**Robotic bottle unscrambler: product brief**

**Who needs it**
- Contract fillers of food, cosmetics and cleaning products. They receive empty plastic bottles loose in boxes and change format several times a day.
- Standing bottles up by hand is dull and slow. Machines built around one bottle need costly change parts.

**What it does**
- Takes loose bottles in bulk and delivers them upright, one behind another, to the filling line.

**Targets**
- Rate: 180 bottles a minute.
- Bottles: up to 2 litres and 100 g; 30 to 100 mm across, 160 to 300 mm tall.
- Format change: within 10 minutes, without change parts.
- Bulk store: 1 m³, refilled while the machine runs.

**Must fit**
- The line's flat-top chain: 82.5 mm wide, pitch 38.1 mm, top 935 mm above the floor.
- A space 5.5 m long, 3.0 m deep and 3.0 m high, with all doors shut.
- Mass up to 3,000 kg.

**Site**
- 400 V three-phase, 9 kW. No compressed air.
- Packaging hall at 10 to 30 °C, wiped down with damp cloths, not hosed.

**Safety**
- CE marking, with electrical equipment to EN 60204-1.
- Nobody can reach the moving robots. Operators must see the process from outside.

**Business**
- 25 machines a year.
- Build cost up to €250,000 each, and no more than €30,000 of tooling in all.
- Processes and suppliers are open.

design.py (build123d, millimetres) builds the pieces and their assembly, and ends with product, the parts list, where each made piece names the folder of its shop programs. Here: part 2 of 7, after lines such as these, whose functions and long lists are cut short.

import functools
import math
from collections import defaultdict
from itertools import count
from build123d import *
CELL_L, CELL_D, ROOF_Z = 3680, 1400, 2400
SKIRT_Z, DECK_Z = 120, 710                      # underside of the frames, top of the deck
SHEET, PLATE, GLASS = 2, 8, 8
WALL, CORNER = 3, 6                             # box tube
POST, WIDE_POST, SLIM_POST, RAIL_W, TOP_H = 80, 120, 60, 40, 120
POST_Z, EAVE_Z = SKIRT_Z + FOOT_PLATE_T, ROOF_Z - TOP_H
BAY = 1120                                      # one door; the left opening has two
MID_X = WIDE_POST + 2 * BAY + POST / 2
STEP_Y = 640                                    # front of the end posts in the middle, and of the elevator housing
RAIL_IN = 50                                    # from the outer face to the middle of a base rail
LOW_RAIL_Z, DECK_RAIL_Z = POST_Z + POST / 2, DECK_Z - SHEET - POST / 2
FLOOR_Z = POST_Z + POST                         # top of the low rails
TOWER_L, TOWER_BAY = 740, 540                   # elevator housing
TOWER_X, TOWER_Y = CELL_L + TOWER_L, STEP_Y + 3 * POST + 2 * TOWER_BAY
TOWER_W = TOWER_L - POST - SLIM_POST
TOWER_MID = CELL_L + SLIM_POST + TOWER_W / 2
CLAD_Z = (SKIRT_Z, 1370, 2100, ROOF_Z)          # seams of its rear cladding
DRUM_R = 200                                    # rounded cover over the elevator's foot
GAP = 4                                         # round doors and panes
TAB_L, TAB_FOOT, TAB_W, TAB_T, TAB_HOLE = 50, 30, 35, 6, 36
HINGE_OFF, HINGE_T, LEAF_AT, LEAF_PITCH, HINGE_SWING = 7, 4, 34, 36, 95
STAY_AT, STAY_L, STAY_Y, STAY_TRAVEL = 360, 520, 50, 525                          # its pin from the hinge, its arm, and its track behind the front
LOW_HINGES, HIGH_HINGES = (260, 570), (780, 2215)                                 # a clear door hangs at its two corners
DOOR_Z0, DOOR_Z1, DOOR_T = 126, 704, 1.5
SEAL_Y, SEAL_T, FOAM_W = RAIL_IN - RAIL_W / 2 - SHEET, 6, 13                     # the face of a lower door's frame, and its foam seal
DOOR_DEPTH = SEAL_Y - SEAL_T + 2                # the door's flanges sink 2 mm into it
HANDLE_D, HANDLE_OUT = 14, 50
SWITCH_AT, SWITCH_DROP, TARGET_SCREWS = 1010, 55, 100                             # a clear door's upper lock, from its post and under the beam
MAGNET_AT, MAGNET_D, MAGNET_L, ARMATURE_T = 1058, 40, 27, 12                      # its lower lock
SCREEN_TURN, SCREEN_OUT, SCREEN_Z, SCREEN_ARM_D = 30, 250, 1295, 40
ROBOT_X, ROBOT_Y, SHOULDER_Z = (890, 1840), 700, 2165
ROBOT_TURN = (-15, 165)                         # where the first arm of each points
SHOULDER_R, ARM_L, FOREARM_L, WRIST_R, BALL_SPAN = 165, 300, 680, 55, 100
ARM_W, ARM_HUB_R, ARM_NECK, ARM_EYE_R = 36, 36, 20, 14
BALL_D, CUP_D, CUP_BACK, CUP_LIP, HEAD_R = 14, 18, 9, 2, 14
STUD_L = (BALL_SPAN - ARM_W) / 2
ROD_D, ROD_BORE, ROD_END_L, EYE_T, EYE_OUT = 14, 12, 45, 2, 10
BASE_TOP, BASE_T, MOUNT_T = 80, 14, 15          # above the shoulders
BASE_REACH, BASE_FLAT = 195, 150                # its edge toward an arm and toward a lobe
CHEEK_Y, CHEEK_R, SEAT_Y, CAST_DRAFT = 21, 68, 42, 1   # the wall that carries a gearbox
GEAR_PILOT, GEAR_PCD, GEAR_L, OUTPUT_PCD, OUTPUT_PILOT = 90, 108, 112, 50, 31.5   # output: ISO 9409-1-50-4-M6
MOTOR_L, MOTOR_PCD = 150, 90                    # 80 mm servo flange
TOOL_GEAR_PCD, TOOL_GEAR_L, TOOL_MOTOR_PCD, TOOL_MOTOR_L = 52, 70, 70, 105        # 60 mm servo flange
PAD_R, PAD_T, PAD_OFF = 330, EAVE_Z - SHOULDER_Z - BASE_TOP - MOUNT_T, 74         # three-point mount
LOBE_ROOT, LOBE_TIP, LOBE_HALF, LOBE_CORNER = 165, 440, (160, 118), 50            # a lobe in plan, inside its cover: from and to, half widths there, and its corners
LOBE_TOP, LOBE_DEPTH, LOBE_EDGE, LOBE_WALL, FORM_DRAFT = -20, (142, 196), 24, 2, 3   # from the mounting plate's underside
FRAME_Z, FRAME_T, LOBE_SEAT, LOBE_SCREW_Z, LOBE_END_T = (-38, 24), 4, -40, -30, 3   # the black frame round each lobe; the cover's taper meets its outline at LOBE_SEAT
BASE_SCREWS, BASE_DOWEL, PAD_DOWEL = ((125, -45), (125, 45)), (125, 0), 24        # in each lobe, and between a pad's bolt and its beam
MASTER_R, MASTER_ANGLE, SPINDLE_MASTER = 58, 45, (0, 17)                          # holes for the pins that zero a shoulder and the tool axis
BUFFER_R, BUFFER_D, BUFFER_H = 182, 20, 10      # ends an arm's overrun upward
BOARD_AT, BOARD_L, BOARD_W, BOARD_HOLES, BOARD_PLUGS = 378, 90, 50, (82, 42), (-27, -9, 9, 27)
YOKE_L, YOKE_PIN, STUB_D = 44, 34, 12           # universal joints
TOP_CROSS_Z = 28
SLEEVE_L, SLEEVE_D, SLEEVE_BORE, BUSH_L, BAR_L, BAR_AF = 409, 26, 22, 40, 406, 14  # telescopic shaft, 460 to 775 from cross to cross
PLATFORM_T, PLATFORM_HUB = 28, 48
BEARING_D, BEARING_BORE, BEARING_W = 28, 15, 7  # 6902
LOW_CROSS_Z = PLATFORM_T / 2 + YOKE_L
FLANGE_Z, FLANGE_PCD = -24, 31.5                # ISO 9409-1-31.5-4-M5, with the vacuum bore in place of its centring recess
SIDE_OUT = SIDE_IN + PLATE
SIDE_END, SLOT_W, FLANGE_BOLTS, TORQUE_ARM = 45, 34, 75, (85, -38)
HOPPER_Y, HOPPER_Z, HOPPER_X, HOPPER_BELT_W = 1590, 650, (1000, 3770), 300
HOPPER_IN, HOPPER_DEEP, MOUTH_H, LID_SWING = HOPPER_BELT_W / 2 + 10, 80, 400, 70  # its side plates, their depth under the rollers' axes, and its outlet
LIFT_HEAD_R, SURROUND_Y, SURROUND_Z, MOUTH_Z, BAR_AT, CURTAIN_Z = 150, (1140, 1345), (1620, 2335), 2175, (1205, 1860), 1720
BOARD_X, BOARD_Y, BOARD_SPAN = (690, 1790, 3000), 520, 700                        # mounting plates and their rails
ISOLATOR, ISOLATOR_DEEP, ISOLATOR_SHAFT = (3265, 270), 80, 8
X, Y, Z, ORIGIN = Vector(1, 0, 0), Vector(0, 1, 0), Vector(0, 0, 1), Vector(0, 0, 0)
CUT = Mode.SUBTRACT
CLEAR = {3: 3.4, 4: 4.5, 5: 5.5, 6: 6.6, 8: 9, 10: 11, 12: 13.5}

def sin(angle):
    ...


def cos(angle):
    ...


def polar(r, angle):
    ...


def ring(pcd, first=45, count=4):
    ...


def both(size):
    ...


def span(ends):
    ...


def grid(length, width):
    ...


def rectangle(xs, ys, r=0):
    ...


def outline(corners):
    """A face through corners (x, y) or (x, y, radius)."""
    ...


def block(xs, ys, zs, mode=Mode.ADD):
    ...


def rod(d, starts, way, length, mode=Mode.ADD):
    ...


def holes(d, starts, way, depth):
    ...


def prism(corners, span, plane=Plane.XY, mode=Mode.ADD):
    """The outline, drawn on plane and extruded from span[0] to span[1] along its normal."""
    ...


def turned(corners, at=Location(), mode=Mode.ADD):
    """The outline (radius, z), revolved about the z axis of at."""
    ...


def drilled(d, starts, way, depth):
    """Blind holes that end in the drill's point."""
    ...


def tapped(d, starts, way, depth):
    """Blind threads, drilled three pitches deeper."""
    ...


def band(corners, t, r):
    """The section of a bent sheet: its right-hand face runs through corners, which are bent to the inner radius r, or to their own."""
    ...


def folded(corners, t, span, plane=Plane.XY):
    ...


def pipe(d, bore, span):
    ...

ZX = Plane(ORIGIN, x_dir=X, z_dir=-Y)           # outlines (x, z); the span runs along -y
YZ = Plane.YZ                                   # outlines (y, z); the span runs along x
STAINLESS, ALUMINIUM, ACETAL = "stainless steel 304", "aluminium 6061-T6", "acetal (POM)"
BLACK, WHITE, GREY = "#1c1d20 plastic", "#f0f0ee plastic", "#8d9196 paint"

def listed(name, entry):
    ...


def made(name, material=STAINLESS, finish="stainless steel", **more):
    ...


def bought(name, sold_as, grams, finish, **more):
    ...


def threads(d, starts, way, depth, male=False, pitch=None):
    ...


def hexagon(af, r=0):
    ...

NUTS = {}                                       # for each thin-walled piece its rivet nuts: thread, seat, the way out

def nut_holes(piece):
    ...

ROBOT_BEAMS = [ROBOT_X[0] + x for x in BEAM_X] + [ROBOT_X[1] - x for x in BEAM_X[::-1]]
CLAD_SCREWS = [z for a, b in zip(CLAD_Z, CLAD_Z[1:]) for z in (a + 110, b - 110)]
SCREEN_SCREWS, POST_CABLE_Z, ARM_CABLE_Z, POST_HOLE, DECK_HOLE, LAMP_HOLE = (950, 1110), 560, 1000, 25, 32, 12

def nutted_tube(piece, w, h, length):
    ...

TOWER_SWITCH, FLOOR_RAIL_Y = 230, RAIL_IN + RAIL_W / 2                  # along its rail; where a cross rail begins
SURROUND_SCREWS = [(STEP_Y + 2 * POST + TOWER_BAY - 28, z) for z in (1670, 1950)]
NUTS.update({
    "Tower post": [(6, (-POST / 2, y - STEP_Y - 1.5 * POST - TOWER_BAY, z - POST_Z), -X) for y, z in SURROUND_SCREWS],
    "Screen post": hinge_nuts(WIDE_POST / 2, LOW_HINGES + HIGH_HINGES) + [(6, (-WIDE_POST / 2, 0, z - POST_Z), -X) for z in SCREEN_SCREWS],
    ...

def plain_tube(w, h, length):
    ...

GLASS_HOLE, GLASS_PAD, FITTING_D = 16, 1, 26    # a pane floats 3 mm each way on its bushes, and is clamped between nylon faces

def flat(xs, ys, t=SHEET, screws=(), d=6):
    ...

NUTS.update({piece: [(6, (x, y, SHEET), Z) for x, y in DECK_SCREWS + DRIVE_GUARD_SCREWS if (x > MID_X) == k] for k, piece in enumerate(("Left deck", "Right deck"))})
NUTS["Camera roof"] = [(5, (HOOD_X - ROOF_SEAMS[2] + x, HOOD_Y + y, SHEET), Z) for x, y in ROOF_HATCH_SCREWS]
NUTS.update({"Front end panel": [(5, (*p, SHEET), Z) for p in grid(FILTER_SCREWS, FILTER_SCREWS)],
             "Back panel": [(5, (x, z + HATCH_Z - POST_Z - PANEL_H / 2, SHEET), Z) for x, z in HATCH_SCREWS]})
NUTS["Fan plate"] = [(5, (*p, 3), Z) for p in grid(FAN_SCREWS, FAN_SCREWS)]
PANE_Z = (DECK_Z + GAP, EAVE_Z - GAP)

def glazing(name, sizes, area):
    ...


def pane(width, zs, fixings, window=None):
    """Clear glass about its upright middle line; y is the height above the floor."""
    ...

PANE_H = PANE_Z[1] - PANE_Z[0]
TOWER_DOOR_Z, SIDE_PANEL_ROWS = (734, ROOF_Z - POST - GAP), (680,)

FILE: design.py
# The housing's wall toward the hopper, in the cell's y and z
HOPPER_SIDE_Y, WALL_END = HOPPER_Y + HOPPER_IN + PLATE, TOWER_Y - POST            # the hopper's rear side plate, and the corner post
MOTOR_GAP = (HOPPER_Z - HOPPER_DEEP - 5, HOPPER_Z + 95)                         # the hopper's gearmotor passes between the two panels
MOTOR_GUARD_SCREWS = [(WALL_END - 22, MOTOR_GAP[1] + 17), (HOPPER_SIDE_Y + 22, MOTOR_GAP[0] - 17), (WALL_END - 22, MOTOR_GAP[0] - 17)]
NUTS.update({"Tower inner panel": [(5, (*p, 0), -Z) for p in MOTOR_GUARD_SCREWS[:1]], "Tower low panel": [(5, (*p, 0), -Z) for p in MOTOR_GUARD_SCREWS[1:]]})


@made("Tower inner panel")
def make_tower_inner_panel():
    """Comes down round the hopper's mouth and over its gearmotor"""
    mouth, over, low = HOPPER_SIDE_Y + 2, HOPPER_Z + MOUTH_H + 5, MOTOR_GAP[1]
    with BuildPart() as part:
        prism([(CELL_D, over), (mouth, over), (mouth, low - 30), (mouth + 43, low), (WALL_END, low), (WALL_END, ROOF_Z - POST), (CELL_D, ROOF_Z - POST)], (0, SHEET))
        nut_holes("Tower inner panel")
    return part.part


@made("Tower low panel")
def make_tower_low_panel():
    """Closes the housing under the hopper's belt"""
    with BuildPart() as part:
        block((CELL_D, WALL_END), (POST_Z, MOTOR_GAP[0]), (0, SHEET))
        nut_holes("Tower low panel")
    return part.part


@made("Motor guard")
def make_motor_guard():
    """Slides on over the hopper's motor, and shuts the wall to 3 mm round it and its torque arm"""
    front, back, (low, high), arm = HOPPER_SIDE_Y + 2, WALL_END - 2, MOTOR_GAP, HOPPER_Z + TORQUE_ARM[1]
    with BuildPart() as part:
        prism([(front, low - 30, 3), (back, low - 30, 3), (back, high + 35, 3), (back - 40, high + 35, 3), (front, high - 23, 3)], (0, SHEET))
        holes(104, [(HOPPER_SIDE_Y + MOTOR_AT, HOPPER_Z + MOTOR_OFF)], Z, SHEET)
        prism(rectangle((front - 5, front + 41), (arm - 14, arm + 16), 3), (0, SHEET), mode=CUT)
        holes(CLEAR[5], MOTOR_GUARD_SCREWS, Z, SHEET)
    return part.part


@made("Tower roof")
def make_tower_roof():
    return flat((2, TOWER_L - 2), (STEP_Y + 2, TOWER_Y - 2))


def cladding(number):
    """Wraps the rear corner of the elevator housing; z is the height above the floor."""
    y0 = STEP_Y + 2 * POST + TOWER_BAY - CORNER - 2
    with BuildPart() as part:
        folded([(TOWER_L + SHEET, y0), (TOWER_L + SHEET, TOWER_Y + SHEET), (0, TOWER_Y + SHEET)], SHEET, (CLAD_Z[number] + 2, CLAD_Z[number + 1] - 2))
        holes(CLEAR[6], [(x, TOWER_Y, z) for x in (SLIM_POST / 2, TOWER_L - POST / 2) for z in CLAD_SCREWS[2 * number:2 * number + 2]], Y, SHEET)
    return part.part


@made("Low cladding")
def make_low_cladding():
    return cladding(0)


@made("Middle cladding")
def make_middle_cladding():
    return cladding(1)


@made("Top cladding")
def make_top_cladding():
    return cladding(2)


DRUM_SCREW_Z = DRUM_R + 17


@made("Round cover")
def make_round_cover():
    """About its axis, along x; it bulges toward -y, and its flange lies on y = 0."""
    with BuildPart() as part:
        folded([(SHEET, DRUM_R + 32), (SHEET, DRUM_R - SHEET), (-DRUM_R - 10 + SHEET, DRUM_R - SHEET, DRUM_R - SHEET), (-DRUM_R - 10 + SHEET, SHEET - DRUM_R, DRUM_R - SHEET), (-4, SHEET - DRUM_R)][::-1],
               SHEET, both(TOWER_W - GAP), YZ)
        holes(CLEAR[6], [(x, 0, DRUM_SCREW_Z) for x in both(TOWER_W - 2 * TAB_HOLE)], Y, SHEET)
    return part.part


@made("Round cover end")
def make_round_cover_end():
    r = DRUM_R - SHEET
    with BuildPart() as part:
        prism([(-7, -r), (-7, r), (-r - 10, r, r), (-r - 10, -r, r)], (0, SHEET))
    return part.part


SURROUND_X, SURROUND_R, BAR_W = (TOWER_MID - SIDE_OUT, TOWER_X - POST - SHEET), 110, 30        # between its cheeks: on the elevator's left plate and on the housing's post
CURTAIN_SCREWS, CURTAIN_T, PAINT = [span(SURROUND_X) / 2 + x for x in (-200, 0, 200)], 3, "#f0f0ee paint"
NUTS["Head bar"] = [(5, (0, BAR_W / 2, x), Y) for x in CURTAIN_SCREWS]


@made("Head cheek", finish=PAINT)
def make_head_cheek():
    """A side of the white hood round the elevator's head, in the cell's y and z."""
    (front, back), (low, top) = SURROUND_Y, SURROUND_Z
    with BuildPart() as part:
        prism([(front, low, 60), (back, low, 8), (back, top), (front, top, SURROUND_R)], (0, SHEET))
        holes(CLEAR[6], SURROUND_SCREWS, Z, SHEET)
    return part.part


@made("Head hood", finish=PAINT)
def make_head_hood():
    """Turns down the bottles that the cleats carry over the top."""
    (front, back), top = SURROUND_Y, SURROUND_Z[1]
    with BuildPart() as part:
        folded([(back, top), (front, top, SURROUND_R - SHEET), (front, MOUTH_Z)], SHEET, (0, span(SURROUND_X)), YZ)
    return part.part


@made("Head bar", finish=PAINT)
def make_head_bar():
    return nutted_tube("Head bar", BAR_W, BAR_W, span(SURROUND_X))


@made("Curtain", "silicone", "#1b2733 plastic")
def make_curtain():
    """Hangs from the bar, and keeps bouncing bottles on the chute."""
    return flat((4, span(SURROUND_X) - 4), (CURTAIN_Z, BAR_AT[1] + 10), CURTAIN_T, [(x, BAR_AT[1]) for x in CURTAIN_SCREWS], 5)


# ---------------------------------------------------------------- pieces: doors
DOOR_W, DOOR_H = BAY - 10, DOOR_Z1 - DOOR_Z0
LATCHES = [(x, 600 - (DOOR_Z0 + DOOR_Z1) / 2) for x in both(DOOR_W - 300)]
ISOLATOR_AT = (ISOLATOR[0] - MID_X - POST / 2 - 2 * GAP - DOOR_W / 2, ISOLATOR[1] - (DOOR_Z0 + DOOR_Z1) / 2)
# glass doors: width, handle from the hinge post, handle's lower end and length
GLASS_DOORS = {"Glass door": (BAY - 10, 1030, 1035, 410), "Right glass door": (BAY - 10, 990, 1115, 315), "Tower glass door": (TOWER_BAY - 10, 440, 1120, 205)}
# their upper and lower locks: from the hinge post, and height
WIDE_LOCKS = ((SWITCH_AT, EAVE_Z - SWITCH_DROP), (MAGNET_AT, DECK_Z + TAB_HOLE))
TOWER_LOCKS = ((TOWER_SWITCH, ROOF_Z - POST - SWITCH_DROP), (TOWER_BAY - TAB_HOLE, TOWER_DOOR_Z[0] - GAP + TAB_HOLE))
# A stay hangs under a beam or rail: its track, the faces of its arm, and the ear of the shoe on the door
TRACK_H, STAY_Z, EAR_Z, EAR_OUT, EAR_PITCH, EAR_DROP = 14, (-21, -16), -28.1, 24, 40, 10


def lower_door(cutouts):
    """A tray about its middle, with its face on y = 0."""
    w, h, edge = DOOR_W / 2, DOOR_H / 2, 2 * DOOR_T
    with BuildPart() as part:
        folded([(-w, DOOR_DEPTH), (-w, 0), (w, 0), (w, DOOR_DEPTH)], DOOR_T, (edge - h, h - edge))
        folded([(DOOR_DEPTH, h), (0, h), (0, -h), (DOOR_DEPTH, -h)], DOOR_T, (edge - w, w - edge), YZ)
        holes(19.5, [(x, 0, z) for x, z in LATCHES], Y, DOOR_T)
        if cutouts:
            holes(22.5, [(x, 0, z) for x, z in cutouts], Y, DOOR_T)
    return part.part


@made("Lower door")
def make_lower_door():
    return lower_door([])


@made("Isolator door")
def make_isolator_door():
    return lower_door([ISOLATOR_AT])


STILE = 20


@made("Door stile")
def make_door_stile():
    """Carries the hinges' twist, or the stay's pull, to the tray's upper and lower flanges"""
    return plain_tube(STILE, STILE, DOOR_H - 4 * DOOR_T)


@made("Door frame")
def make_door_frame():
    """Lies on the base rails and carries a lower door's seal; about the middle of its bay"""
    with BuildPart() as part:
        block(both(BAY), (DOOR_Z0 - 2, DECK_Z - SHEET), (0, SHEET))
        prism(rectangle(both(BAY - 60), (FLOOR_Z - 2, DECK_RAIL_Z - POST / 2 + 2), 8), (0, SHEET), mode=CUT)
        for x in both(BAY):
            for z in LOW_HINGES:
                block((x - HINGE_T - 0.5, x + HINGE_T + 0.5), (z - 27, z + 27), (0, SHEET), CUT)
    return part.part


@bought("Door seal", "self-adhesive closed-cell foam seal 13 x 6, cut to a ring", 60, "black rubber", material="EPDM foam")
def make_door_seal():
    with BuildPart() as part:
        block(both(DOOR_W + 3), both(DOOR_H + 3), (0, SEAL_T))
        block(both(DOOR_W + 3 - 2 * FOAM_W), both(DOOR_H + 3 - 2 * FOAM_W), (0, SEAL_T), CUT)
    return part.part


def glass_door(name, zs, locks, stay=False):
    """Drilled for its handle, hinges, locks and stay."""
    (width, reach, low, length), ((x, z), lower) = GLASS_DOORS[name], locks
    fixings = [(reach, low), (reach, low + length), lower, *[(x + dx, z) for dx in both(TARGET_SCREWS)], *[(GAP / 2 + LEAF_AT, z + dz) for z in HIGH_HINGES for dz in both(LEAF_PITCH)]]
    if stay:
        fixings += [(GAP / 2 + STAY_AT + dx, EAVE_Z + EAR_Z - EAR_DROP) for dx in both(EAR_PITCH)]
    return pane(width, zs, [(x - 2 * GAP - width / 2, z) for x, z in fixings])


@glazing("Glass door", "1110 x 1562", 1110 * PANE_H)
def make_glass_door():
    return glass_door("Glass door", PANE_Z, WIDE_LOCKS, stay=True)


@glazing("Right glass door", "1110 x 1562", 1110 * PANE_H)
def make_right_glass_door():
    return glass_door("Right glass door", PANE_Z, WIDE_LOCKS, stay=True)


@glazing("Tower glass door", "530 x 1582", 530 * 1582)
def make_tower_glass_door():
    return glass_door("Tower glass door", TOWER_DOOR_Z, TOWER_LOCKS)


HANDLE_BEND = 1.5 * HANDLE_D


def bent_rod(corners, radius, d, bore=0):
    """Rod or tube along corners (x, z) that begin upward."""
    with BuildPart() as part:
        with BuildLine(Plane.XZ) as path:
            FilletPolyline(*corners, radius=radius)
        with BuildSketch(Plane.XY):
            Circle(d / 2)
            if bore:
                Circle(bore / 2, mode=CUT)
        sweep(path=path.wire())
    return part.part


def handle(door):
    length = GLASS_DOORS[door][3]
    with BuildPart() as part:
        add(bent_rod([(0, 0), (0, HANDLE_OUT), (length, HANDLE_OUT), (length, 0)], HANDLE_BEND, HANDLE_D))
        tapped(6, [ORIGIN, (length, 0, 0)], Z, 14)
    return part.part


@made("Long handle")
def make_long_handle():
    return handle("Glass door")


@made("Handle")
def make_handle():
    return handle("Right glass door")


@made("Short handle")
def make_short_handle():
    return handle("Tower glass door")


# Hinges stand on their axis; the door runs toward +x, with its face at y = HINGE_OFF
WELD_HINGE = f"stainless door hinge 52 mm with stop at {HINGE_SWING} degrees, weld-on leaf"
GLASS_HINGE = f"stainless door hinge 52 mm with stop at {HINGE_SWING} degrees, short leaf for glass with two threads M6"
LEAF_THREADS = [(LEAF_AT, HINGE_OFF - GLASS_PAD, z) for z in both(LEAF_PITCH)]
HINGE_SCREWS = [(HINGE_T - GAP / 2, HINGE_OFF + POST / 2, z) for z in both(30)]     # into the side of the post


def hinge_base():
    with BuildPart() as part:
        block((-GAP / 2, HINGE_T - GAP / 2), (HINGE_OFF, HINGE_OFF + POST / 2 + 10), both(52))
        rod(6, [(0, 0, -26)], Z, 52)
        for z in (-26, 12.1):
            rod(12, [(0, 0, z)], Z, 13.9)
            block((-5.5, HINGE_T - GAP / 2), (0, HINGE_OFF), (z, z + 13.9))
            with Locations(Rot(0, 0, -HINGE_SWING)):
                block((0, 12), (-3, 3), (z, z + 13.9))
        holes(CLEAR[5], HINGE_SCREWS, -X, HINGE_T)
    return part.part


def hinge_leaf(screwed):
    face = HINGE_OFF - GLASS_PAD * screwed
    with BuildPart() as part:
        rod(12, [(0, 0, -12)], Z, 24)
        block((3, 10), (3, face), both(24))
        block((7.5, 13), (3, face), both(52))
        if screwed:
            prism(rectangle((5, LEAF_AT), both(24)), (-face, 8 - face), ZX)
            prism(rectangle((14, LEAF_AT + 12), both(LEAF_PITCH + 24), 8), (-face, 8 - face), ZX)
            holes(6, LEAF_THREADS, -Y, 8)
        else:
            block((3, 6), (3, HINGE_OFF + DOOR_DEPTH - 4), both(24))
        holes(6.08, [(0, 0, -12)], Z, 24)
    return part.part


@bought("Hinge base", WELD_HINGE, 125, "stainless steel")
def make_hinge_base():
    return hinge_base()


@bought("Hinge leaf", WELD_HINGE, 42, "stainless steel", material=STAINLESS)
def make_hinge_leaf():
    return hinge_leaf(False)


@bought("Glass hinge base", GLASS_HINGE, 125, "stainless steel")
def make_glass_hinge_base():
    return hinge_base()


@bought("Glass hinge leaf", GLASS_HINGE, 160, "stainless steel", material=STAINLESS, threads=threads(6, LEAF_THREADS, -Y, 8))
def make_glass_hinge_leaf():
    return hinge_leaf(True)


STAY_PIN, STAY_BUSH_D, EAR_THREADS = 10, 10, [(x, -EAR_OUT, -EAR_DROP) for x in both(EAR_PITCH)]


@bought("Stay track", "stainless weld-on slide track 555 for a door limiter, with a buffered end stop", 760, "stainless steel", material=STAINLESS)
def make_stay_track():
    """Hangs from z = 0; the arm's slider meets its stop at x = 0."""
    with BuildPart() as part:
        block((-20, STAY_TRAVEL + 10), both(20), (-TRACK_H, 0))
        prism(rectangle((-STAY_PIN / 2, STAY_TRAVEL + STAY_PIN / 2), both(STAY_PIN + 0.1), STAY_PIN / 2), (-TRACK_H, -3), mode=CUT)
    return part.part


@bought("Stay arm", "stainless slide arm 520 for a door limiter, with friction slider", 440, "stainless steel", threads=threads(6, [(0, 0, EAR_Z + 0.1)], Z, 12))
def make_stay_arm():
    """From its pin on the door"""
    with BuildPart() as part:
        prism(rectangle((-10, STAY_L + 10), both(20), 10), STAY_Z)
        rod(16, [(0, 0, EAR_Z + 0.1)], Z, 10)
        rod(STAY_PIN, [(STAY_L, 0, STAY_Z[1])], Z, TRACK_H - 2)
        holes(6, [(0, 0, EAR_Z)], Z, TRACK_H)
    return part.part


@bought("Stay shoe", "stainless door shoe for a door limiter, to screw or weld on", 125, "stainless steel", material=STAINLESS, threads=threads(6, EAR_THREADS, Y, 8))
def make_stay_shoe():
    """About the arm's pin, with the top of its ear on z = 0; the door is toward -y"""
    with BuildPart() as part:
        prism(rectangle(both(EAR_PITCH + 26), (-EAR_DROP - 13, 3), 4), (EAR_OUT - 8, EAR_OUT), ZX)
        prism([(-10, 4 - EAR_OUT), (10, 4 - EAR_OUT), (10, 10, 10), (-10, 10, 10)], (-9.8, 0))
        holes(STAY_BUSH_D, [ORIGIN], -Z, 10)
        holes(6, EAR_THREADS, Y, 8)
    return part.part


@bought("Stay bush", "dry polymer sleeve bearing 8 x 10 x 8", 0.3, "#c9b25a plastic")
def make_stay_bush():
    with BuildPart() as part:
        pipe(STAY_BUSH_D + 0.04, 8.04, (-8, 0))
    return part.part


LATCH = "long-reach cam lock M19 x 1 for a double-bit key, turning all round against a friction spring"
LATCH_REACH = RAIL_IN + RAIL_W / 2 + 0.5        # its tongue catches behind the rail under the deck


@bought("Latch", LATCH, 75, "stainless steel", threads=threads(19, [ORIGIN], -Z, LATCH_REACH - 1, True, 1))
def make_latch():
    with BuildPart() as part:
        turned([(6, 3), (11, 3), (13, 0), (9.5, 0), (9.5, 1 - LATCH_REACH), (5, 1 - LATCH_REACH), (5, 0), (6, 0)])
    return part.part


@bought("Latch core", LATCH, 40, "stainless steel", threads=threads(6, [(0, 0, -LATCH_REACH - 2.5)], Z, 12))
def make_latch_core():
    with BuildPart() as part:
        turned([(0, 3), (5.95, 3), (5.95, 0.05), (4.95, 0.05), (4.95, -LATCH_REACH), (0, -LATCH_REACH)])
        prism(rectangle(both(8), both(8), 1.5), (-LATCH_REACH - 2.5, -LATCH_REACH))
        block(both(9), both(2.5), (1, 3), CUT)
        holes(6, [(0, 0, -LATCH_REACH - 2.5)], Z, 14)
    return part.part


@bought("Latch tongue", "cam 45 x 4 with ramps and square hole 8, for the cam lock", 30, "stainless steel")
def make_latch_tongue():
    with BuildPart() as part:
        prism(rectangle(both(20), (-10, 45), 5), (-LATCH_REACH - 4, -LATCH_REACH))
        block(both(8.1), both(8.1), (-LATCH_REACH - 4, -LATCH_REACH), CUT)
        for side in (-1, 1):                    # ramps that draw the door onto its seal
            prism([(side * 3, -LATCH_REACH), (side * 10, -LATCH_REACH), (side * 10, -LATCH_REACH - 2.5)][::side], (-45, -15), ZX, CUT)
    return part.part


@bought("Latch nut", "thin nut M19 x 1 for the latch", 6, "stainless steel", threads=threads(19, [ORIGIN], -Z, 4, pitch=1))
def make_latch_nut():
    with BuildPart() as part:
        prism(hexagon(24), (-4, 0))
        holes(19, [ORIGIN], -Z, 4)
    return part.part


@bought("Door switch", "coded safety switch with magnetic guard locking 24 V, two channels", 380, "#c9b25a plastic")
def make_door_switch():
    """Hangs from z = 0; the door is toward -y."""
    with BuildPart() as part:
        prism(rectangle(both(100), both(26), 4), (-5, 0))
        prism(rectangle(both(64), (-85, 0), 8), both(26), ZX)
        holes(CLEAR[5], [(x, 0, 0) for x in both(80)], -Z, 5)
    return part.part


TARGET_T, TARGET_THREADS = 13, [(x, 0, 0) for x in both(TARGET_SCREWS)]


@bought("Switch target", "coded target plate for the safety switch, with two threads M6", 350, "stainless steel", threads=threads(6, TARGET_THREADS, Z, TARGET_T))
def make_switch_target():
    with BuildPart() as part:
        block(both(TARGET_SCREWS), both(36), (0, TARGET_T))
        rod(50, TARGET_THREADS, Z, TARGET_T)
        holes(6, TARGET_THREADS, Z, TARGET_T)
    return part.part


@bought("Door magnet", "holding magnet 24 V 5 W, 500 N, 40 x 27, IP67, with a counterbore for M6", 210, "zinc steel")
def make_door_magnet():
    """Locks a clear door's free lower corner; its back lies on z = 0."""
    with BuildPart() as part:
        turned([(CLEAR[6] / 2, 0), (MAGNET_D / 2, 0), (MAGNET_D / 2, MAGNET_L), (5.5, MAGNET_L), (5.5, 10), (CLEAR[6] / 2, 10)])
    return part.part


@bought("Armature", "armature disc 40 x 12 for the holding magnet, thread M6", 115, "zinc steel", threads=threads(6, [ORIGIN], Z, ARMATURE_T))
def make_armature():
    with BuildPart() as part:
        pipe(MAGNET_D, 6, (0, ARMATURE_T))
    return part.part


ISOLATOR_NAME = "main isolator 400 V 32 A, base mounting, with shrouded terminals and extension shaft 8 square"
ISOLATOR_SCREWS, COUPLING_L, SHAFT_IN = [(x, 0) for x in both(80)], 30, 14


@bought("Isolator", ISOLATOR_NAME, 300, GREY)
def make_isolator():
    """On the supply plate, so that no live lead crosses to the door; its back lies on z = 0"""
    with BuildPart() as part:
        block(both(60), both(70), (0, ISOLATOR_DEEP))
        prism(rectangle(both(96), both(20), 3), (0, 3))
        holes(CLEAR[5], ISOLATOR_SCREWS, Z, 3)
    return part.part


@bought("Isolator shaft", ISOLATOR_NAME, 210, "zinc steel")
def make_isolator_shaft():
    with BuildPart() as part:
        block(both(ISOLATOR_SHAFT), both(ISOLATOR_SHAFT), (ISOLATOR_DEEP, BOARD_Y - DOOR_T - COUPLING_L + SHAFT_IN))
    return part.part


@bought("Door coupling", "door coupling with interlock for an isolator's shaft 8 square", 70, GREY, threads=threads(22, [(0, 0, 3)], Z, 11, True, 1.5))
def make_door_coupling():
    """Its funnel finds the shaft as the door shuts"""
    back = -DOOR_T - COUPLING_L
    with BuildPart() as part:
        turned([(0, 14), (11, 14), (11, -DOOR_T), (24, -DOOR_T), (24, back), (16, back), (4, back + 9), (0, back + 9)])
        block(both(ISOLATOR_SHAFT + 1.6), both(ISOLATOR_SHAFT + 1.6), (back, back + SHAFT_IN + 6), CUT)
    return part.part


@bought("Isolator plate", "round yellow backing plate 78 for the isolator", 15, "#e8c81e plastic")
def make_isolator_plate():
    with BuildPart() as part:
        turned([(11.25, 0), (39, 0), (39, 3, 1), (11.25, 3)])
    return part.part


@bought("Isolator knob", "red padlockable isolator handle", 60, "#d0201a plastic", threads=threads(22, [(0, 0, 3)], Z, 12, pitch=1.5))
def make_isolator_knob():
    with BuildPart() as part:
        turned([(11, 3), (28, 3), (28, 18, 4), (0, 18), (0, 15), (11, 15)])
        prism(rectangle(both(14), both(46), 5), (17, 32))
    return part.part


# ---------------------------------------------------------------- pieces: screen and signal tower
SCREEN = "operator panel 21 inch, 24 V, with bonded touch glass and four keys"
SCREEN_W, SCREEN_H, SCREEN_T, SCREEN_SOCKET, ARM_BEND, ARM_FOOT_Z = 310, 530, 60, 55, 60, 1030
ARM_RUN_Z, WIRING_Z = SCREEN_Z - ARM_BEND, 88
STOP_AT, KEYS_AT = (-105, -SCREEN_T / 2, 48), (30, -SCREEN_T / 2, 48)


@made("Screen arm")
def make_screen_arm():
    return bent_rod([(0, 0), (0, ARM_RUN_Z - ARM_FOOT_Z), (SCREEN_OUT, ARM_RUN_Z - ARM_FOOT_Z), (SCREEN_OUT, SCREEN_Z + SCREEN_SOCKET - ARM_FOOT_Z)], ARM_BEND, SCREEN_ARM_D, SCREEN_ARM_D - 6)


ARM_AXIS_X = -42


@bought("Arm socket", "wall socket for a 40 mm support arm", 1100, "stainless steel", threads=threads(8, [(ARM_AXIS_X, -32, ARM_FOOT_Z + 40)], Y, 12))
def make_arm_socket():
    with BuildPart() as part:
        prism(rectangle(both(64), (SCREEN_SCREWS[0] - 14, SCREEN_SCREWS[1] + 14), 6), (-8, 0), YZ)
        prism(rectangle((ARM_AXIS_X - 32, -1), both(64), 8), (SCREEN_SCREWS[0] + 14, SCREEN_SCREWS[1] - 14))
        holes(SCREEN_ARM_D + 0.2, [(ARM_AXIS_X, 0, ARM_FOOT_Z)], Z, 100)
        holes(30, [(ARM_AXIS_X, 0, ARM_FOOT_Z)], -Z, 50)
        holes(POST_HOLE + 8, [(0, 0, ARM_CABLE_Z)], -X, -ARM_AXIS_X)
        holes(CLEAR[6], [(0, 0, z) for z in SCREEN_SCREWS], -X, 8)
        holes(8, [(ARM_AXIS_X, -32, ARM_FOOT_Z + 40)], Y, 20)
    return part.part


@bought("Screen case", SCREEN, 6500, "#d9dbde paint", threads=threads(8, [(0, SCREEN_T / 2, 30)], -Y, 10) + threads(22, [STOP_AT], Y, 10, pitch=1.5))
def make_screen_case():
    with BuildPart() as part:
        prism(rectangle(both(SCREEN_W), (0, SCREEN_H), 12), both(SCREEN_T), ZX)
        prism(rectangle(both(SCREEN_W - 24), (92, SCREEN_H - 10), 5), (SCREEN_T / 2 - 3, SCREEN_T / 2), ZX, CUT)
        holes(SCREEN_ARM_D + 0.2, [ORIGIN], Z, SCREEN_SOCKET)
        holes(8, [(0, SCREEN_T / 2, 30)], -Y, 20)
        holes(22, [STOP_AT], Y, 44)
        block((STOP_AT[0] - 11, 14), both(28), (SCREEN_SOCKET, WIRING_Z), CUT)                # terminal room
        rod(20, [(SCREEN_W / 2, 0, 250)], X, 18)
    return part.part


@bought("Screen bezel", SCREEN, 500, "#1d2740 plastic")
def make_screen_bezel():
    with BuildPart() as part:
        prism(rectangle(both(SCREEN_W - 24), (92, SCREEN_H - 10), 5), (SCREEN_T / 2 - 3, SCREEN_T / 2 + 1), ZX)
        prism(rectangle(both(SCREEN_W - 80), (122, SCREEN_H - 40)), (SCREEN_T / 2 - 1, SCREEN_T / 2 + 1), ZX, CUT)
    return part.part


@bought("Screen glass", SCREEN, 400, "#bcd0dc plastic")
def make_screen_glass():
    with BuildPart() as part:
        prism(rectangle(both(SCREEN_W - 80), (122, SCREEN_H - 40)), (SCREEN_T / 2 - 1, SCREEN_T / 2 + 1), ZX)
    return part.part


@bought("Stop button", "emergency stop button 22 mm, 24 V, two channels", 40, "#d0201a plastic", threads=threads(22, [ORIGIN], -Z, 8, True, 1.5))
def make_stop_button():
    with BuildPart() as part:
        turned([(0, -8), (11, -8), (11, 0), (14, 0), (14, 14), (21, 14), (21, 27, 6), (0, 29)])
    return part.part


@bought("Screen keys", SCREEN, 60, BLACK)
def make_screen_keys():
    with BuildPart() as part:
        prism(rectangle(both(170), both(34), 8), (0, 2))
        rod(26, [(42 * k - 63, 0) for k in range(4)], Z, 9)
    return part.part


LAMP = "LED signal tower 24 V, 50 mm, red, green and clear"


@bought("Lamp foot", LAMP, 220, "#d9dbde paint")
def make_lamp_foot():
    with BuildPart() as part:
        turned([(10, 0), (36, 0), (36, 5), (20, 5), (20, 60), (26, 66), (26, 105), (0, 105), (0, 40), (10, 40)])
        holes(CLEAR[5], [(15, y) for y in both(44)], Z, 5)
    return part.part


@bought("Green lamp", LAMP, 60, "#2c9a55 plastic")
def make_green_lamp():
    with BuildPart() as part:
        rod(52, [(0, 0, 105)], Z, 35)
    return part.part


@bought("Red lamp", LAMP, 90, "#c01818 plastic")
def make_red_lamp():
    with BuildPart() as part:
        turned([(0, 140), (26, 140), (26, 213, 6), (0, 213)])
    return part.part


# ---------------------------------------------------------------- pieces: delta robot
ARMS, LOBES = (0, 120, 240), (60, 180, 300)


def turn_by(angle, points):
    return [(p[0] * cos(angle) - p[1] * sin(angle), p[0] * sin(angle) + p[1] * cos(angle), *p[2:]) for p in points]


def in_lobes(points):
    return [p for angle in LOBES for p in turn_by(angle, points)]

def lobe_plan(off, root=LOBE_ROOT):
    """A lobe's corners from root on, off outward from the frame's outer face."""
    slope = span(LOBE_HALF) / (LOBE_TIP - LOBE_ROOT)
    half = lambda x: LOBE_HALF[0] + slope * (x - LOBE_ROOT) + off * math.hypot(1, slope)
    tip = LOBE_TIP + off
    return [(root, -half(root)), (tip, -half(tip), LOBE_CORNER + off), (tip, half(tip), LOBE_CORNER + off), (root, half(root))]


def lobe_solid(off, root=LOBE_ROOT - 20, top=0):
    """The room in a lobe's cover, grown by off: flat walls with draft, and a flat belly that falls toward the nose."""
    lean, fall = math.tan(math.radians(FORM_DRAFT)), span(LOBE_DEPTH) / (LOBE_TIP - LOBE_ROOT)
    belly = Plane((LOBE_ROOT, 0, -LOBE_DEPTH[0] - off * math.hypot(1, fall)), z_dir=(fall, 0, 1))
    with BuildPart(mode=Mode.PRIVATE) as part:
        loft([Pos(0, 0, z) * outline(lobe_plan(off + lean * (z - LOBE_SEAT), root)) for z in (top, -LOBE_DEPTH[1] - 10)], ruled=True)
        split(bisect_by=belly)
        fillet([e for e in part.faces().sort_by(Axis.Z)[0].edges() if e.center().X > root + 1], LOBE_EDGE + off)
    return part.part


def lobe_screws():
    """On the frame's outer face, with the way out."""
    (root, low), (tip, high, _) = lobe_plan(0)[:2]
    side = Vector(high - low, root - tip).normalized()
    return [(Vector(tip, 0, LOBE_SCREW_Z), X), *[(Vector(root + 0.25 * (tip - root), hand * (low + 0.25 * (high - low)), LOBE_SCREW_Z), Vector(side.X, hand * side.Y)) for hand in (-1, 1)]]


@made("Lobe cover", "ABS", WHITE)
def make_lobe_cover():
    with BuildPart() as part:
        add(lobe_solid(LOBE_WALL))
        add(lobe_solid(0, LOBE_ROOT - 30, 10), mode=CUT)
        block((LOBE_ROOT, 2 * LOBE_TIP), both(LOBE_TIP), (-2 * LOBE_DEPTH[1], LOBE_TOP), Mode.INTERSECT)
        for at, out in lobe_screws():
            holes(CLEAR[6], [at - out], out, LOBE_WALL + 3)
    return part.part


GLUE_LINE = 0.1


@made("Lobe end", "ABS", WHITE)
def make_lobe_end():
    """Closes a cover toward the robot's middle, round the gearbox; in the lobe's y and z."""
    lean, low = math.tan(math.radians(FORM_DRAFT)), -LOBE_DEPTH[0] - LOBE_WALL
    top, foot = (LOBE_HALF[0] + LOBE_WALL + lean * (z - LOBE_SEAT) for z in (LOBE_TOP, low))
    gear, half = (LOBE_ROOT * cos(60) - SHOULDER_R) / sin(60), (GEAR_PILOT / 2 + 6) / sin(60)
    with BuildPart() as part:
        prism([(-top, LOBE_TOP), (-foot, low, LOBE_EDGE + LOBE_WALL), (foot, low, LOBE_EDGE + LOBE_WALL), (top, LOBE_TOP)], (0, LOBE_END_T))
        prism(rectangle((gear - half, gear + half), (-BASE_TOP - GEAR_PILOT / 2 - 4, 40), 36), (0, LOBE_END_T), mode=CUT)
    return part.part


@made("Lobe frame", "aluminium 5052-H32", BLACK)
def make_lobe_frame():
    """Stiffens the mounting plate round a lobe's edge, and carries the cover."""
    corners = [(x, y, *[radius - FRAME_T for radius in r]) for x, y, *r in lobe_plan(0, LOBE_ROOT + 2)]
    with BuildPart() as part:
        prism(band(corners, FRAME_T, 0), FRAME_Z)
        for at, out in lobe_screws():
            holes(5, [at], -out, FRAME_T)
    return part.part


WEB_TOP = BASE_TOP - 3


def base_casting(stock):
    """The base as cast, with stock on its pads; the cheeks taper with the draft."""
    corner = (BASE_REACH, (BASE_FLAT - BASE_REACH * cos(60)) / sin(60))
    top, lean = WEB_TOP, (BASE_TOP + CHEEK_R) * sin(CAST_DRAFT)
    plate = outline([p for a in ARMS for p in turn_by(a, [(corner[0], -corner[1], 12), (*corner, 12)])])
    with BuildPart() as cheek:
        prism([(SHOULDER_R - CHEEK_R - lean, top), (SHOULDER_R - CHEEK_R + 1, -CHEEK_R, 64), (SHOULDER_R + CHEEK_R - 1, -CHEEK_R, 64), (SHOULDER_R + CHEEK_R + lean, top)], (-60, 0), ZX)
        prism([(CHEEK_Y, top), (CHEEK_Y + lean, -CHEEK_R), (SEAT_Y + 2, -CHEEK_R), (SEAT_Y + 2 + lean, top)], (0, 300), YZ, Mode.INTERSECT)
    with BuildPart() as part:
        extrude(Pos(0, 0, top) * plate, BASE_T - BASE_TOP + top, dir=-Z, taper=2)
        with PolarLocations(0, len(ARMS)):
            add(cheek.part)
        roots = [e for e in part.edges().filter_by_position(Axis.Z, BASE_TOP - BASE_T - 0.1, BASE_TOP - BASE_T + 0.1) if e.is_interior]
        fillet(roots, 3)
        for r, spots in ((42, [(0, 0)]), (13, in_lobes([*BASE_SCREWS, BASE_DOWEL]))):
            for spot in spots:
                turned([(0, top - 1), (r + 6, top - 1), (r + 6, top), (r + 2, top, 3), (r, BASE_TOP + stock), (0, BASE_TOP + stock)], Pos(*spot))
    return part.part


FIXTURE_HOLES = ring(160, 0, 6)                 # hold the casting while its pads are milled
BASE_DOWELS, BUFFERS = in_lobes([BASE_DOWEL])[:2], ring(2 * BUFFER_R, 0, len(ARMS))
CHEEK_MASTER = (SHOULDER_R + MASTER_R * cos(MASTER_ANGLE), SEAT_Y, -MASTER_R * sin(MASTER_ANGLE))


@made("Robot base", "aluminium A356", "#3a3c40 paint")
def make_robot_base():
    with BuildPart() as part:
        add(base_casting(2))
        block(both(600), both(600), (BASE_TOP, BASE_TOP + 5), CUT)
        for angle in ARMS:
            with Locations(Rot(0, 0, angle)):
                block((SHOULDER_R - CHEEK_R - 10, SHOULDER_R + CHEEK_R + 10), (SEAT_Y, SEAT_Y + 8), (-CHEEK_R - 1, BASE_TOP - BASE_T - 2), CUT)
                holes(GEAR_PILOT, [(SHOULDER_R, SEAT_Y, 0)], -Y, SEAT_Y - CHEEK_Y)
                holes(6, [(SHOULDER_R + x, SEAT_Y, z) for x, z in ring(GEAR_PCD, 0)] + [CHEEK_MASTER], -Y, SEAT_Y - CHEEK_Y)
        holes(40, [(0, 0, BASE_TOP)], -Z, BASE_T)
        holes(CLEAR[6], [(*p, BASE_TOP) for p in FIXTURE_HOLES], -Z, BASE_T)
        holes(CLEAR[5], [(*p, BASE_TOP) for p in ring(TOOL_GEAR_PCD)], -Z, BASE_T)
        holes(8, [(*p, BASE_TOP) for p in in_lobes(BASE_SCREWS)], -Z, BASE_T)
        holes(6, [(*p, BASE_TOP) for p in BASE_DOWELS + BUFFERS], -Z, BASE_T)
    return part.part


BOARD_SCREWS = turn_by(LOBES[0], [(BOARD_AT + u, v) for v, u in grid(*BOARD_HOLES)])
CABLE_HOLE = (205, -72)                        # in each lobe

RELEASE_AT, RELEASE_SCREWS = Rot(0, 0, LOBES[0]) * Pos(400, 0, 0), [(0, y, 0) for y in both(100)]


def pad_place(number, pad):
    """A pad under its roof beam, in the cell."""
    at = (Pos(ROBOT_X[number], ROBOT_Y) * Rot(0, 0, ROBOT_TURN[number]) * Pos(*pad)).position
    beam = min(ROBOT_BEAMS, key=lambda x: abs(x - at.X))
    return Pos(at.X, at.Y, EAVE_Z - PAD_T) * Rot(0, 0, 180 * (beam < at.X)), beam


PADS = in_lobes([(PAD_R, 0)])
MOUNT_DOWELS = turn_by(-ROBOT_TURN[0], [tuple((pad_place(0, pad)[0] * Pos(PAD_DOWEL, 0)).position - Vector(ROBOT_X[0], ROBOT_Y))[:2] for pad in PADS[:2]])


@made("Robot mount", ALUMINIUM, BLACK)
def make_robot_mount():
    lobe = [*lobe_plan(-FRAME_T), (*polar(170, 50), 10), (*polar(170, 70), 10)]
    with BuildPart() as part:
        prism(in_lobes(lobe), (0, MOUNT_T))
        holes(100, [ORIGIN], Z, MOUNT_T)
        holes(30, in_lobes([CABLE_HOLE]), Z, MOUNT_T)
        holes(CLEAR[8], in_lobes(BASE_SCREWS), Z, MOUNT_T)
        holes(4, [(RELEASE_AT * Pos(p)).position for p in RELEASE_SCREWS], Z, MOUNT_T)
        holes(12, PADS, Z, MOUNT_T)
        holes(6, BASE_DOWELS + MOUNT_DOWELS, Z, MOUNT_T)
        tapped(3, BOARD_SCREWS, Z, 8)
    return part.part


# The drives stand along z, with the gearbox's output face at z = 0
SHOULDER_GEAR = "planetary gearbox 32:1, size 90, output flange on taper bearings, 150 Nm peak"
SHOULDER_MOTOR = "AC servo motor 750 W 400 V, 2.4 Nm, 24 V brake, multi-turn absolute encoder"
GEAR_SEAT = SEAT_Y - ARM_W / 2


def clamping_hub(shaft, screw, start, end):
    """A gearbox's sun shaft from start to end, with a slit collar for the motor's shaft."""
    r, off = shaft / 2 + 2 * screw + 2, shaft / 2 + screw
    rod(shaft + 10, [(0, 0, start)], Z, end - start)
    rod(2 * r, [(0, 0, end)], -Z, 14)
    holes(shaft, [(0, 0, end)], -Z, 32)
    block((0, r), both(1), (end - 24, end), CUT)
    holes(screw, [(off, -r, end - 7)], Y, r)
    holes(CLEAR[screw], [(off, 0, end - 7)], Y, r)
    holes(2 * screw, [(off, 5, end - 7)], Y, r)


def hub_screw(shaft, screw, gear_length):
    """Where that collar's screw bears."""
    return Vector(shaft / 2 + screw, 5, gear_length - 12)


@bought("Shoulder gearbox", SHOULDER_GEAR, 2300, "#55585d paint", threads=threads(5, [(*p, GEAR_L) for p in ring(MOTOR_PCD)], -Z, 12))
def make_shoulder_gearbox():
    with BuildPart() as part:
        pilot = GEAR_PILOT / 2 - 0.01
        turned([(0, 12), (pilot - 1, 12), (pilot, 13), (pilot, GEAR_SEAT), (61, GEAR_SEAT), (61, GEAR_SEAT + 8), (44, GEAR_SEAT + 8), (44, 90), (0, 90)])
        prism(rectangle(both(80), both(80), 6), (90, GEAR_L))
        turned([(0, 12), (31.53, 12), (31.53, 30.05), (14.53, 30.05), (14.53, GEAR_L - 20), (26, GEAR_L - 20), (26, GEAR_L - 4), (35, GEAR_L - 4), (35, GEAR_L), (0, GEAR_L)], mode=CUT)
        holes(CLEAR[6], [(*p, GEAR_SEAT) for p in ring(GEAR_PCD, 0)], Z, 8)
        holes(5, [(*p, GEAR_L) for p in ring(MOTOR_PCD)], -Z, 14)
        holes(11, [hub_screw(19, 5, GEAR_L)], Y, 40)
    return part.part


@bought("Shoulder output", SHOULDER_GEAR, 500, "steel", threads=threads(6, [(*p, 0) for p in ring(OUTPUT_PCD)], Z, 13))
def make_shoulder_output():
    with BuildPart() as part:
        rod(63, [ORIGIN], Z, 30)
        holes(OUTPUT_PILOT, [ORIGIN], Z, 6)
        holes(6, ring(OUTPUT_PCD), Z, 15)
        holes(6.02, [(-OUTPUT_PCD / 2, 0)], Z, 9)
    return part.part


@bought("Shoulder input", SHOULDER_GEAR, 200, "steel", threads=threads(5, [hub_screw(19, 5, GEAR_L) - Y * 5.5], -Y, 12))
def make_shoulder_input():
    with BuildPart() as part:
        clamping_hub(19, 5, 30.5, GEAR_L - 5)
    return part.part


def servo(size, pcd, screw, pilot, shaft, length):
    """A servo's case on z = 0: flange, stator with relieved corners, brake and encoder cap, and the plug."""
    prism(rectangle(both(size), both(size), 5), (0, 8))
    rod(pilot - 0.02, [ORIGIN], -Z, 3)
    cut = size - (pcd / 2 - screw - 1) / sin(45)
    prism([p for a in range(0, 360, 90) for p in turn_by(a, [(size / 2, size / 2 - cut), (size / 2 - cut, size / 2)])], (8, length - 25))
    rod(size - 14, [(0, 0, length - 25)], Z, 25)
    block(both(22), (-size / 2 - 16, -size / 2), (length - 60, length - 30))
    holes(CLEAR[screw], ring(pcd), Z, 8)
    holes(shaft + 0.06, [(0, 0, -3)], Z, 23)
    holes(size / 2 + 1, [(0, 0, 20)], Z, length - 70)


def rotor(size, shaft, out, length):
    turned([(0, -out), (shaft / 2 - 0.5, -out), (shaft / 2, 0.5 - out), (shaft / 2, 20.05), (size / 4, 20.05), (size / 4, length - 50.05), (0, length - 50.05)])


@bought("Shoulder motor", SHOULDER_MOTOR, 2500, BLACK)
def make_shoulder_motor():
    with BuildPart() as part:
        servo(80, MOTOR_PCD, 5, 70, 19, MOTOR_L)
    return part.part


@bought("Shoulder rotor", SHOULDER_MOTOR, 700, "steel")
def make_shoulder_rotor():
    with BuildPart() as part:
        rotor(80, 19, 35, MOTOR_L)
    return part.part


TOOL_GEAR = "planetary gearbox 5:1, size 60, shaft 12"
TOOL_MOTOR = "AC servo motor 200 W, 0.64 Nm, multi-turn absolute encoder"
TOOL_SHAFT_L = BASE_TOP - TOP_CROSS_Z - 24


@bought("Tool gearbox", TOOL_GEAR, 650, "#55585d paint",
        threads=threads(5, [(*p, 0) for p in ring(TOOL_GEAR_PCD)], Z, 9) + threads(4, [(*p, TOOL_GEAR_L) for p in ring(TOOL_MOTOR_PCD)], -Z, 10))
def make_tool_gearbox():
    with BuildPart() as part:
        turned([(0, -3), (19.99, -3), (19.99, 0), (31, 0), (31, 50), (0, 50)])
        prism(rectangle(both(62), both(62), 5), (50, TOOL_GEAR_L))
        turned([(0, -3), (6.03, -3), (6.03, 5), (12.03, 5), (12.03, TOOL_GEAR_L - 20), (21, TOOL_GEAR_L - 20), (21, TOOL_GEAR_L - 4), (25, TOOL_GEAR_L - 4), (25, TOOL_GEAR_L), (0, TOOL_GEAR_L)], mode=CUT)
        holes(5, ring(TOOL_GEAR_PCD), Z, 11)
        holes(4, [(*p, TOOL_GEAR_L) for p in ring(TOOL_MOTOR_PCD)], -Z, 12)
        holes(9, [hub_screw(14, 4, TOOL_GEAR_L)], Y, 31)
    return part.part


@bought("Tool output", TOOL_GEAR, 95, "steel")
def make_tool_output():
    with BuildPart() as part:
        turned([(0, -TOOL_SHAFT_L), (5.5, -TOOL_SHAFT_L), (6, 0.5 - TOOL_SHAFT_L), (6, 5.05), (12, 5.05), (12, 25), (0, 25)])
        holes(4, [(-6, 0, TOP_CROSS_Z + YOKE_PIN - BASE_TOP)], X, STUB_D)
    return part.part


@bought("Tool input", TOOL_GEAR, 100, "steel", threads=threads(4, [hub_screw(14, 4, TOOL_GEAR_L) - Y * 5.5], -Y, 10))
def make_tool_input():
    with BuildPart() as part:
        clamping_hub(14, 4, 25.5, TOOL_GEAR_L - 5)
    return part.part


@bought("Tool motor", TOOL_MOTOR, 750, BLACK)
def make_tool_motor():
    with BuildPart() as part:
        servo(60, TOOL_MOTOR_PCD, 4, 50, 14, TOOL_MOTOR_L)
    return part.part


@bought("Tool rotor", TOOL_MOTOR, 200, "steel")
def make_tool_rotor():
    with BuildPart() as part:
        rotor(60, 14, 30, TOOL_MOTOR_L)
    return part.part


ARM_POCKET = [(MASTER_R + 10, -ARM_NECK + 4, 6), (ARM_L - 26, -ARM_EYE_R + 3.5, 6), (ARM_L - 26, ARM_EYE_R - 3.5, 6), (MASTER_R + 10, ARM_NECK - 4, 6)]
ARM_WEB, ARM_SEAT = 4, 20
ARM_PILOT = OUTPUT_PILOT - 0.06                 # with room for the dowel beside it


@made("Upper arm", ALUMINIUM, BLACK)
def make_upper_arm():
    """Along x, with its shoulder axis along z; the face at +z lies on the gearbox."""
    with BuildPart() as part:
        with BuildSketch(Plane.XY.offset(-ARM_W / 2)) as plan:
            Circle(ARM_HUB_R)
            add(outline([(0, -ARM_NECK - 1), (ARM_L + ARM_EYE_R, -ARM_EYE_R, 13.5), (ARM_L + ARM_EYE_R, ARM_EYE_R, 13.5), (0, ARM_NECK + 1)]))
            fillet(plan.vertices().filter_by_position(Axis.X, 10, ARM_HUB_R), 25)
        extrude(amount=ARM_W)
        rod(ARM_PILOT, [(0, 0, ARM_W / 2)], Z, 4)
        prism(ARM_POCKET, (ARM_WEB / 2, ARM_W / 2), mode=CUT)
        prism(ARM_POCKET, (-ARM_W / 2, -ARM_WEB / 2), mode=CUT)
        holes(CLEAR[6], [(*p, ARM_W / 2) for p in ring(OUTPUT_PCD)], -Z, ARM_W)
        holes(12, [(*p, -ARM_W / 2) for p in ring(OUTPUT_PCD)], Z, ARM_W - ARM_SEAT)
        holes(6, [(x, 0, ARM_W / 2) for x in (-OUTPUT_PCD / 2, MASTER_R)], -Z, ARM_W)
        holes(8, [(ARM_L, 0, ARM_W / 2)], -Z, ARM_W)
    return part.part


STUD_THREAD, STUD_RELIEF, STUD_COLLAR, STUD_NECK, BALL_R = 14, 2.5, 6, 6, BALL_D / 2 - 0.025
STUD_POLE = 6.5                                 # the flat where it is parted off
STUD_SHANK = [(0, -STUD_THREAD), (3, -STUD_THREAD), (4, 1 - STUD_THREAD), (4, -STUD_RELIEF), (3.1, -STUD_RELIEF), (3.1, 0), (9, 0)]
STUD_CONE = [(9, STUD_COLLAR), (5.5, STUD_COLLAR), (STUD_NECK / 2, STUD_L - 14), (STUD_NECK / 2, STUD_L), (0, STUD_L)]


@made("Ball stud", "stainless steel 303", threads=threads(8, [(0, 0, -STUD_THREAD)], Z, STUD_THREAD - STUD_RELIEF, male=True))
def make_ball_stud():
    with BuildPart() as part:
        turned(STUD_SHANK + STUD_CONE)
        prism(hexagon(BALL_D), (-STUD_THREAD, STUD_L), mode=Mode.INTERSECT)
        with Locations((0, 0, STUD_L)):
            Sphere(BALL_R)
        holes(BALL_D, [(0, 0, STUD_L + STUD_POLE)], Z, 1)
    return part.part


CUP_R, CUP_RELIEF = CUP_D / 2 + 0.025, 6


@made("Ball cup", ACETAL, WHITE)
def make_ball_cup():
    """About the ball's centre; open toward -z."""
    with BuildPart() as part:
        turned([(0, CUP_BACK), (CUP_R - 0.5, CUP_BACK), (CUP_R, CUP_BACK - 0.5), (CUP_R, -CUP_LIP), (BALL_D / 2 + 0.3, -CUP_LIP), (BALL_D / 2, 0.3 - CUP_LIP), (BALL_D / 2, 0), (0, 0)])
        Sphere(BALL_D / 2, mode=CUT)
        holes(CUP_RELIEF, [ORIGIN], Z, BALL_D / 2 + 0.3)
    return part.part


ROD_SPIGOT, HEAD_FLAT, EYE_AT = 25, 16, ROD_END_L - EYE_T


@made("Rod end", ALUMINIUM, BLACK)
def make_rod_end():
    """About the ball's centre; the rod runs along z, and the cup opens toward -y."""
    spigot = ROD_BORE / 2 - 0.05
    with BuildPart() as part:
        turned([(0, 0), (ROD_D / 2, 0), (ROD_D / 2, EYE_AT), (spigot, EYE_AT), (spigot, ROD_END_L + ROD_SPIGOT - 1), (spigot - 1, ROD_END_L + ROD_SPIGOT), (0, ROD_END_L + ROD_SPIGOT)])
        Sphere(HEAD_R)
        block(both(30), (-15, -CUP_LIP), (-15, HEAD_FLAT), CUT)
        holes(CUP_D, [(0, -CUP_LIP, 0)], Y, CUP_LIP + CUP_BACK)
        holes(4, [ORIGIN], Y, HEAD_R)                                   # to push the cup out
    return part.part


@made("Spring eye")
def make_spring_eye():
    """Bonded between rod end and tube; the spring hooks into its nose, toward -y"""
    with BuildPart() as part:
        rod(ROD_D + 2, [ORIGIN], Z, EYE_T)
        prism(rectangle(both(6), (-EYE_OUT - 3, 0), 2.9), (0, EYE_T))
        holes(ROD_BORE, [ORIGIN], Z, EYE_T)
        holes(2.2, [(0, -EYE_OUT)], Z, EYE_T)
    return part.part


@bought("Forearm tube", "carbon fibre tube 14 x 12, cut to 590", 38, BLACK)
def make_forearm_tube():
    with BuildPart() as part:
        pipe(ROD_D, ROD_BORE, (ROD_END_L, FOREARM_L - ROD_END_L))
    return part.part


SPRING_D, SPRING_WIRE, SPRING_L, SPRING_FREE = 13, 1.8, BALL_SPAN - 2 * EYE_OUT + 1, 63        # pulls with 50 N


@made("Rod spring")
def make_rod_spring():
    with BuildPart() as part:
        pipe(SPRING_D, SPRING_D - 2 * SPRING_WIRE, (0, SPRING_L))
    return part.part


SEAL_D, SEAL_W = 21, 3
SEAT_D, SEAT_FLOOR = BEARING_D - 0.02, -PLATFORM_T / 2 + 2
SPACER_L = PLATFORM_T - 2 - 2 * BEARING_W
PORT_Z = SEAT_FLOOR + BEARING_W + SPACER_L / 2


@made("Platform", ALUMINIUM, BLACK)
def make_platform():
    spoke = [(WRIST_R + 9, -ARM_W / 2, 2), (WRIST_R + 9, ARM_W / 2, 2), (PLATFORM_HUB / 2, ARM_W / 2, 8), (*turn_by(120, [(PLATFORM_HUB / 2, -ARM_W / 2)])[0], 8)]
    with BuildPart() as part:
        prism([p for a in ARMS for p in turn_by(a, spoke)], both(PLATFORM_T))
        holes(SEAT_D, [(0, 0, SEAT_FLOOR)], Z, PLATFORM_T)
        holes(BEARING_D - 3, [(0, 0, SEAT_FLOOR)], -Z, 2)
        for angle in ARMS:
            with Locations(Rot(0, 0, angle)):
                prism(rectangle((22, WRIST_R - 9), both(ARM_W - 10), 5.5), both(PLATFORM_T), mode=CUT)
                holes(8, [(WRIST_R, -ARM_W / 2, 0)], Y, ARM_W)
        holes(3, [(*SPINDLE_MASTER, -PLATFORM_T / 2)], Z, PLATFORM_T)
        holes(5, [(0, 0, PORT_Z)], Vector(*polar(1, LOBES[0])), 30)     # vacuum port, M5
    return part.part


@listed("Spindle bearing outer", {"bought": "BEARING 6902"})
def make_spindle_bearing_outer():
    with BuildPart() as part:
        pipe(BEARING_D, 19, (0.3, BEARING_W - 0.3))
        pipe(BEARING_D, 24, (0, BEARING_W))
    return part.part


@listed("Spindle bearing inner", {"bought": "BEARING 6902"})
def make_spindle_bearing_inner():
    with BuildPart() as part:
        pipe(18.9, BEARING_BORE, (0, BEARING_W))
    return part.part


@made("Bearing spacer", ALUMINIUM, "aluminium")
def make_bearing_spacer():
    """Keeps the bearings apart, and carries a seal on each side of the vacuum gallery"""
    with BuildPart() as part:
        pipe(BEARING_D - 0.1, SEAL_D, both(SPACER_L))
        holes(4, [ORIGIN], X, BEARING_D)
    return part.part


@bought("Shaft seal", "sealing ring G 15 x 21 x 3, NBR on a steel insert", 1.5, "black rubber", material="rubber NBR")
def make_shaft_seal():
    with BuildPart() as part:
        turned([(SEAL_D / 2 + 0.04, 0), (SEAL_D / 2 + 0.04, SEAL_W), (9, SEAL_W), (BEARING_BORE / 2 - 0.1, SEAL_W / 2), (9, 0)])
    return part.part


SPINDLE_TOP, FLANGE_PIN = LOW_CROSS_Z - 25, (FLANGE_PCD / 2, 0)
JOURNAL_R = (BEARING_BORE + 0.01) / 2           # ground to m5
SPINDLE = [(0, FLANGE_Z), (19.5, FLANGE_Z), (20, FLANGE_Z + 0.5), (20, FLANGE_Z + 8), (9, FLANGE_Z + 8), (9, SEAT_FLOOR), (JOURNAL_R, SEAT_FLOOR),
           (JOURNAL_R, PLATFORM_T / 2 - 1), (BEARING_BORE / 2 - 0.5, PLATFORM_T / 2 - 0.5), (STUB_D / 2 - 0.01, PLATFORM_T / 2 - 0.5),
           (STUB_D / 2 - 0.01, SPINDLE_TOP - 0.5), (STUB_D / 2 - 0.5, SPINDLE_TOP), (0, SPINDLE_TOP)]


@made("Spindle")
def make_spindle():
    with BuildPart() as part:
        turned(SPINDLE)
        drilled(6, [(0, 0, FLANGE_Z)], Z, PORT_Z + 3 - FLANGE_Z)
        holes(4, [(-8, 0, LOW_CROSS_Z - YOKE_PIN)], X, 16)
        holes(4.5, [(-8, 0, PORT_Z)], X, 16)
        holes(5, [(*p, FLANGE_Z) for p in (*ring(FLANGE_PCD), FLANGE_PIN)], Z, 8)
        holes(3, [(*SPINDLE_MASTER, FLANGE_Z)], Z, 8)
    return part.part


CARDAN = "wide-angle universal joint 28 mm, bores 12 H7, needle bearings"


@bought("Yoke", CARDAN, 45, "stainless steel")
def make_yoke():
    """About the cross; its ears stand on y and its hub along z."""
    with BuildPart() as part:
        prism([(-5.5, 24), (-5.5, -5.5, 5.4), (5.5, -5.5, 5.4), (5.5, 24)], both(28), ZX)
        block(both(12), both(20), (-6, 20), CUT)
        turned([(0, 20), (12, 20), (12, YOKE_L - 2), (9, YOKE_L - 1), (9, YOKE_L), (0, YOKE_L)])
        holes(6.04, [(0, -14, 0)], Y, 28)
        holes(STUB_D, [(0, 0, YOKE_L)], -Z, 21)
        holes(4, [(-12, 0, YOKE_PIN)], X, 24)
    return part.part


@bought("Cross", CARDAN, 20, "steel")
def make_cross():
    with BuildPart() as part:
        for way in (X, Y):
            rod(6, [way * -14], way, 28)
            rod(9, [way * -9.95], way, 19.9)
    return part.part


STUB = [(0, 25), (STUB_D / 2 - 0.5, 25), (STUB_D / 2 - 0.01, 25.5), (STUB_D / 2 - 0.01, YOKE_L)]     # from the cross, in a yoke
PLUG = STUB + [(SLEEVE_D / 2, YOKE_L), (SLEEVE_D / 2, YOKE_L + 3), (SLEEVE_BORE / 2 - 0.05, YOKE_L + 3), (SLEEVE_BORE / 2 - 0.05, YOKE_L + 14), (SLEEVE_BORE / 2 - 1, YOKE_L + 15), (0, YOKE_L + 15)]
PLUG_BORE, PLUG_FLOOR = 17, YOKE_L + 4
BUSH = [(BAR_AF / 2 + 0.05, 0), (SLEEVE_BORE / 2 - 1, 0), (SLEEVE_BORE / 2 - 0.05, 1), (SLEEVE_BORE / 2 - 0.05, BUSH_L - 4), (SLEEVE_D / 2, BUSH_L - 4), (SLEEVE_D / 2, BUSH_L), (BAR_AF / 2 + 0.05, BUSH_L)]
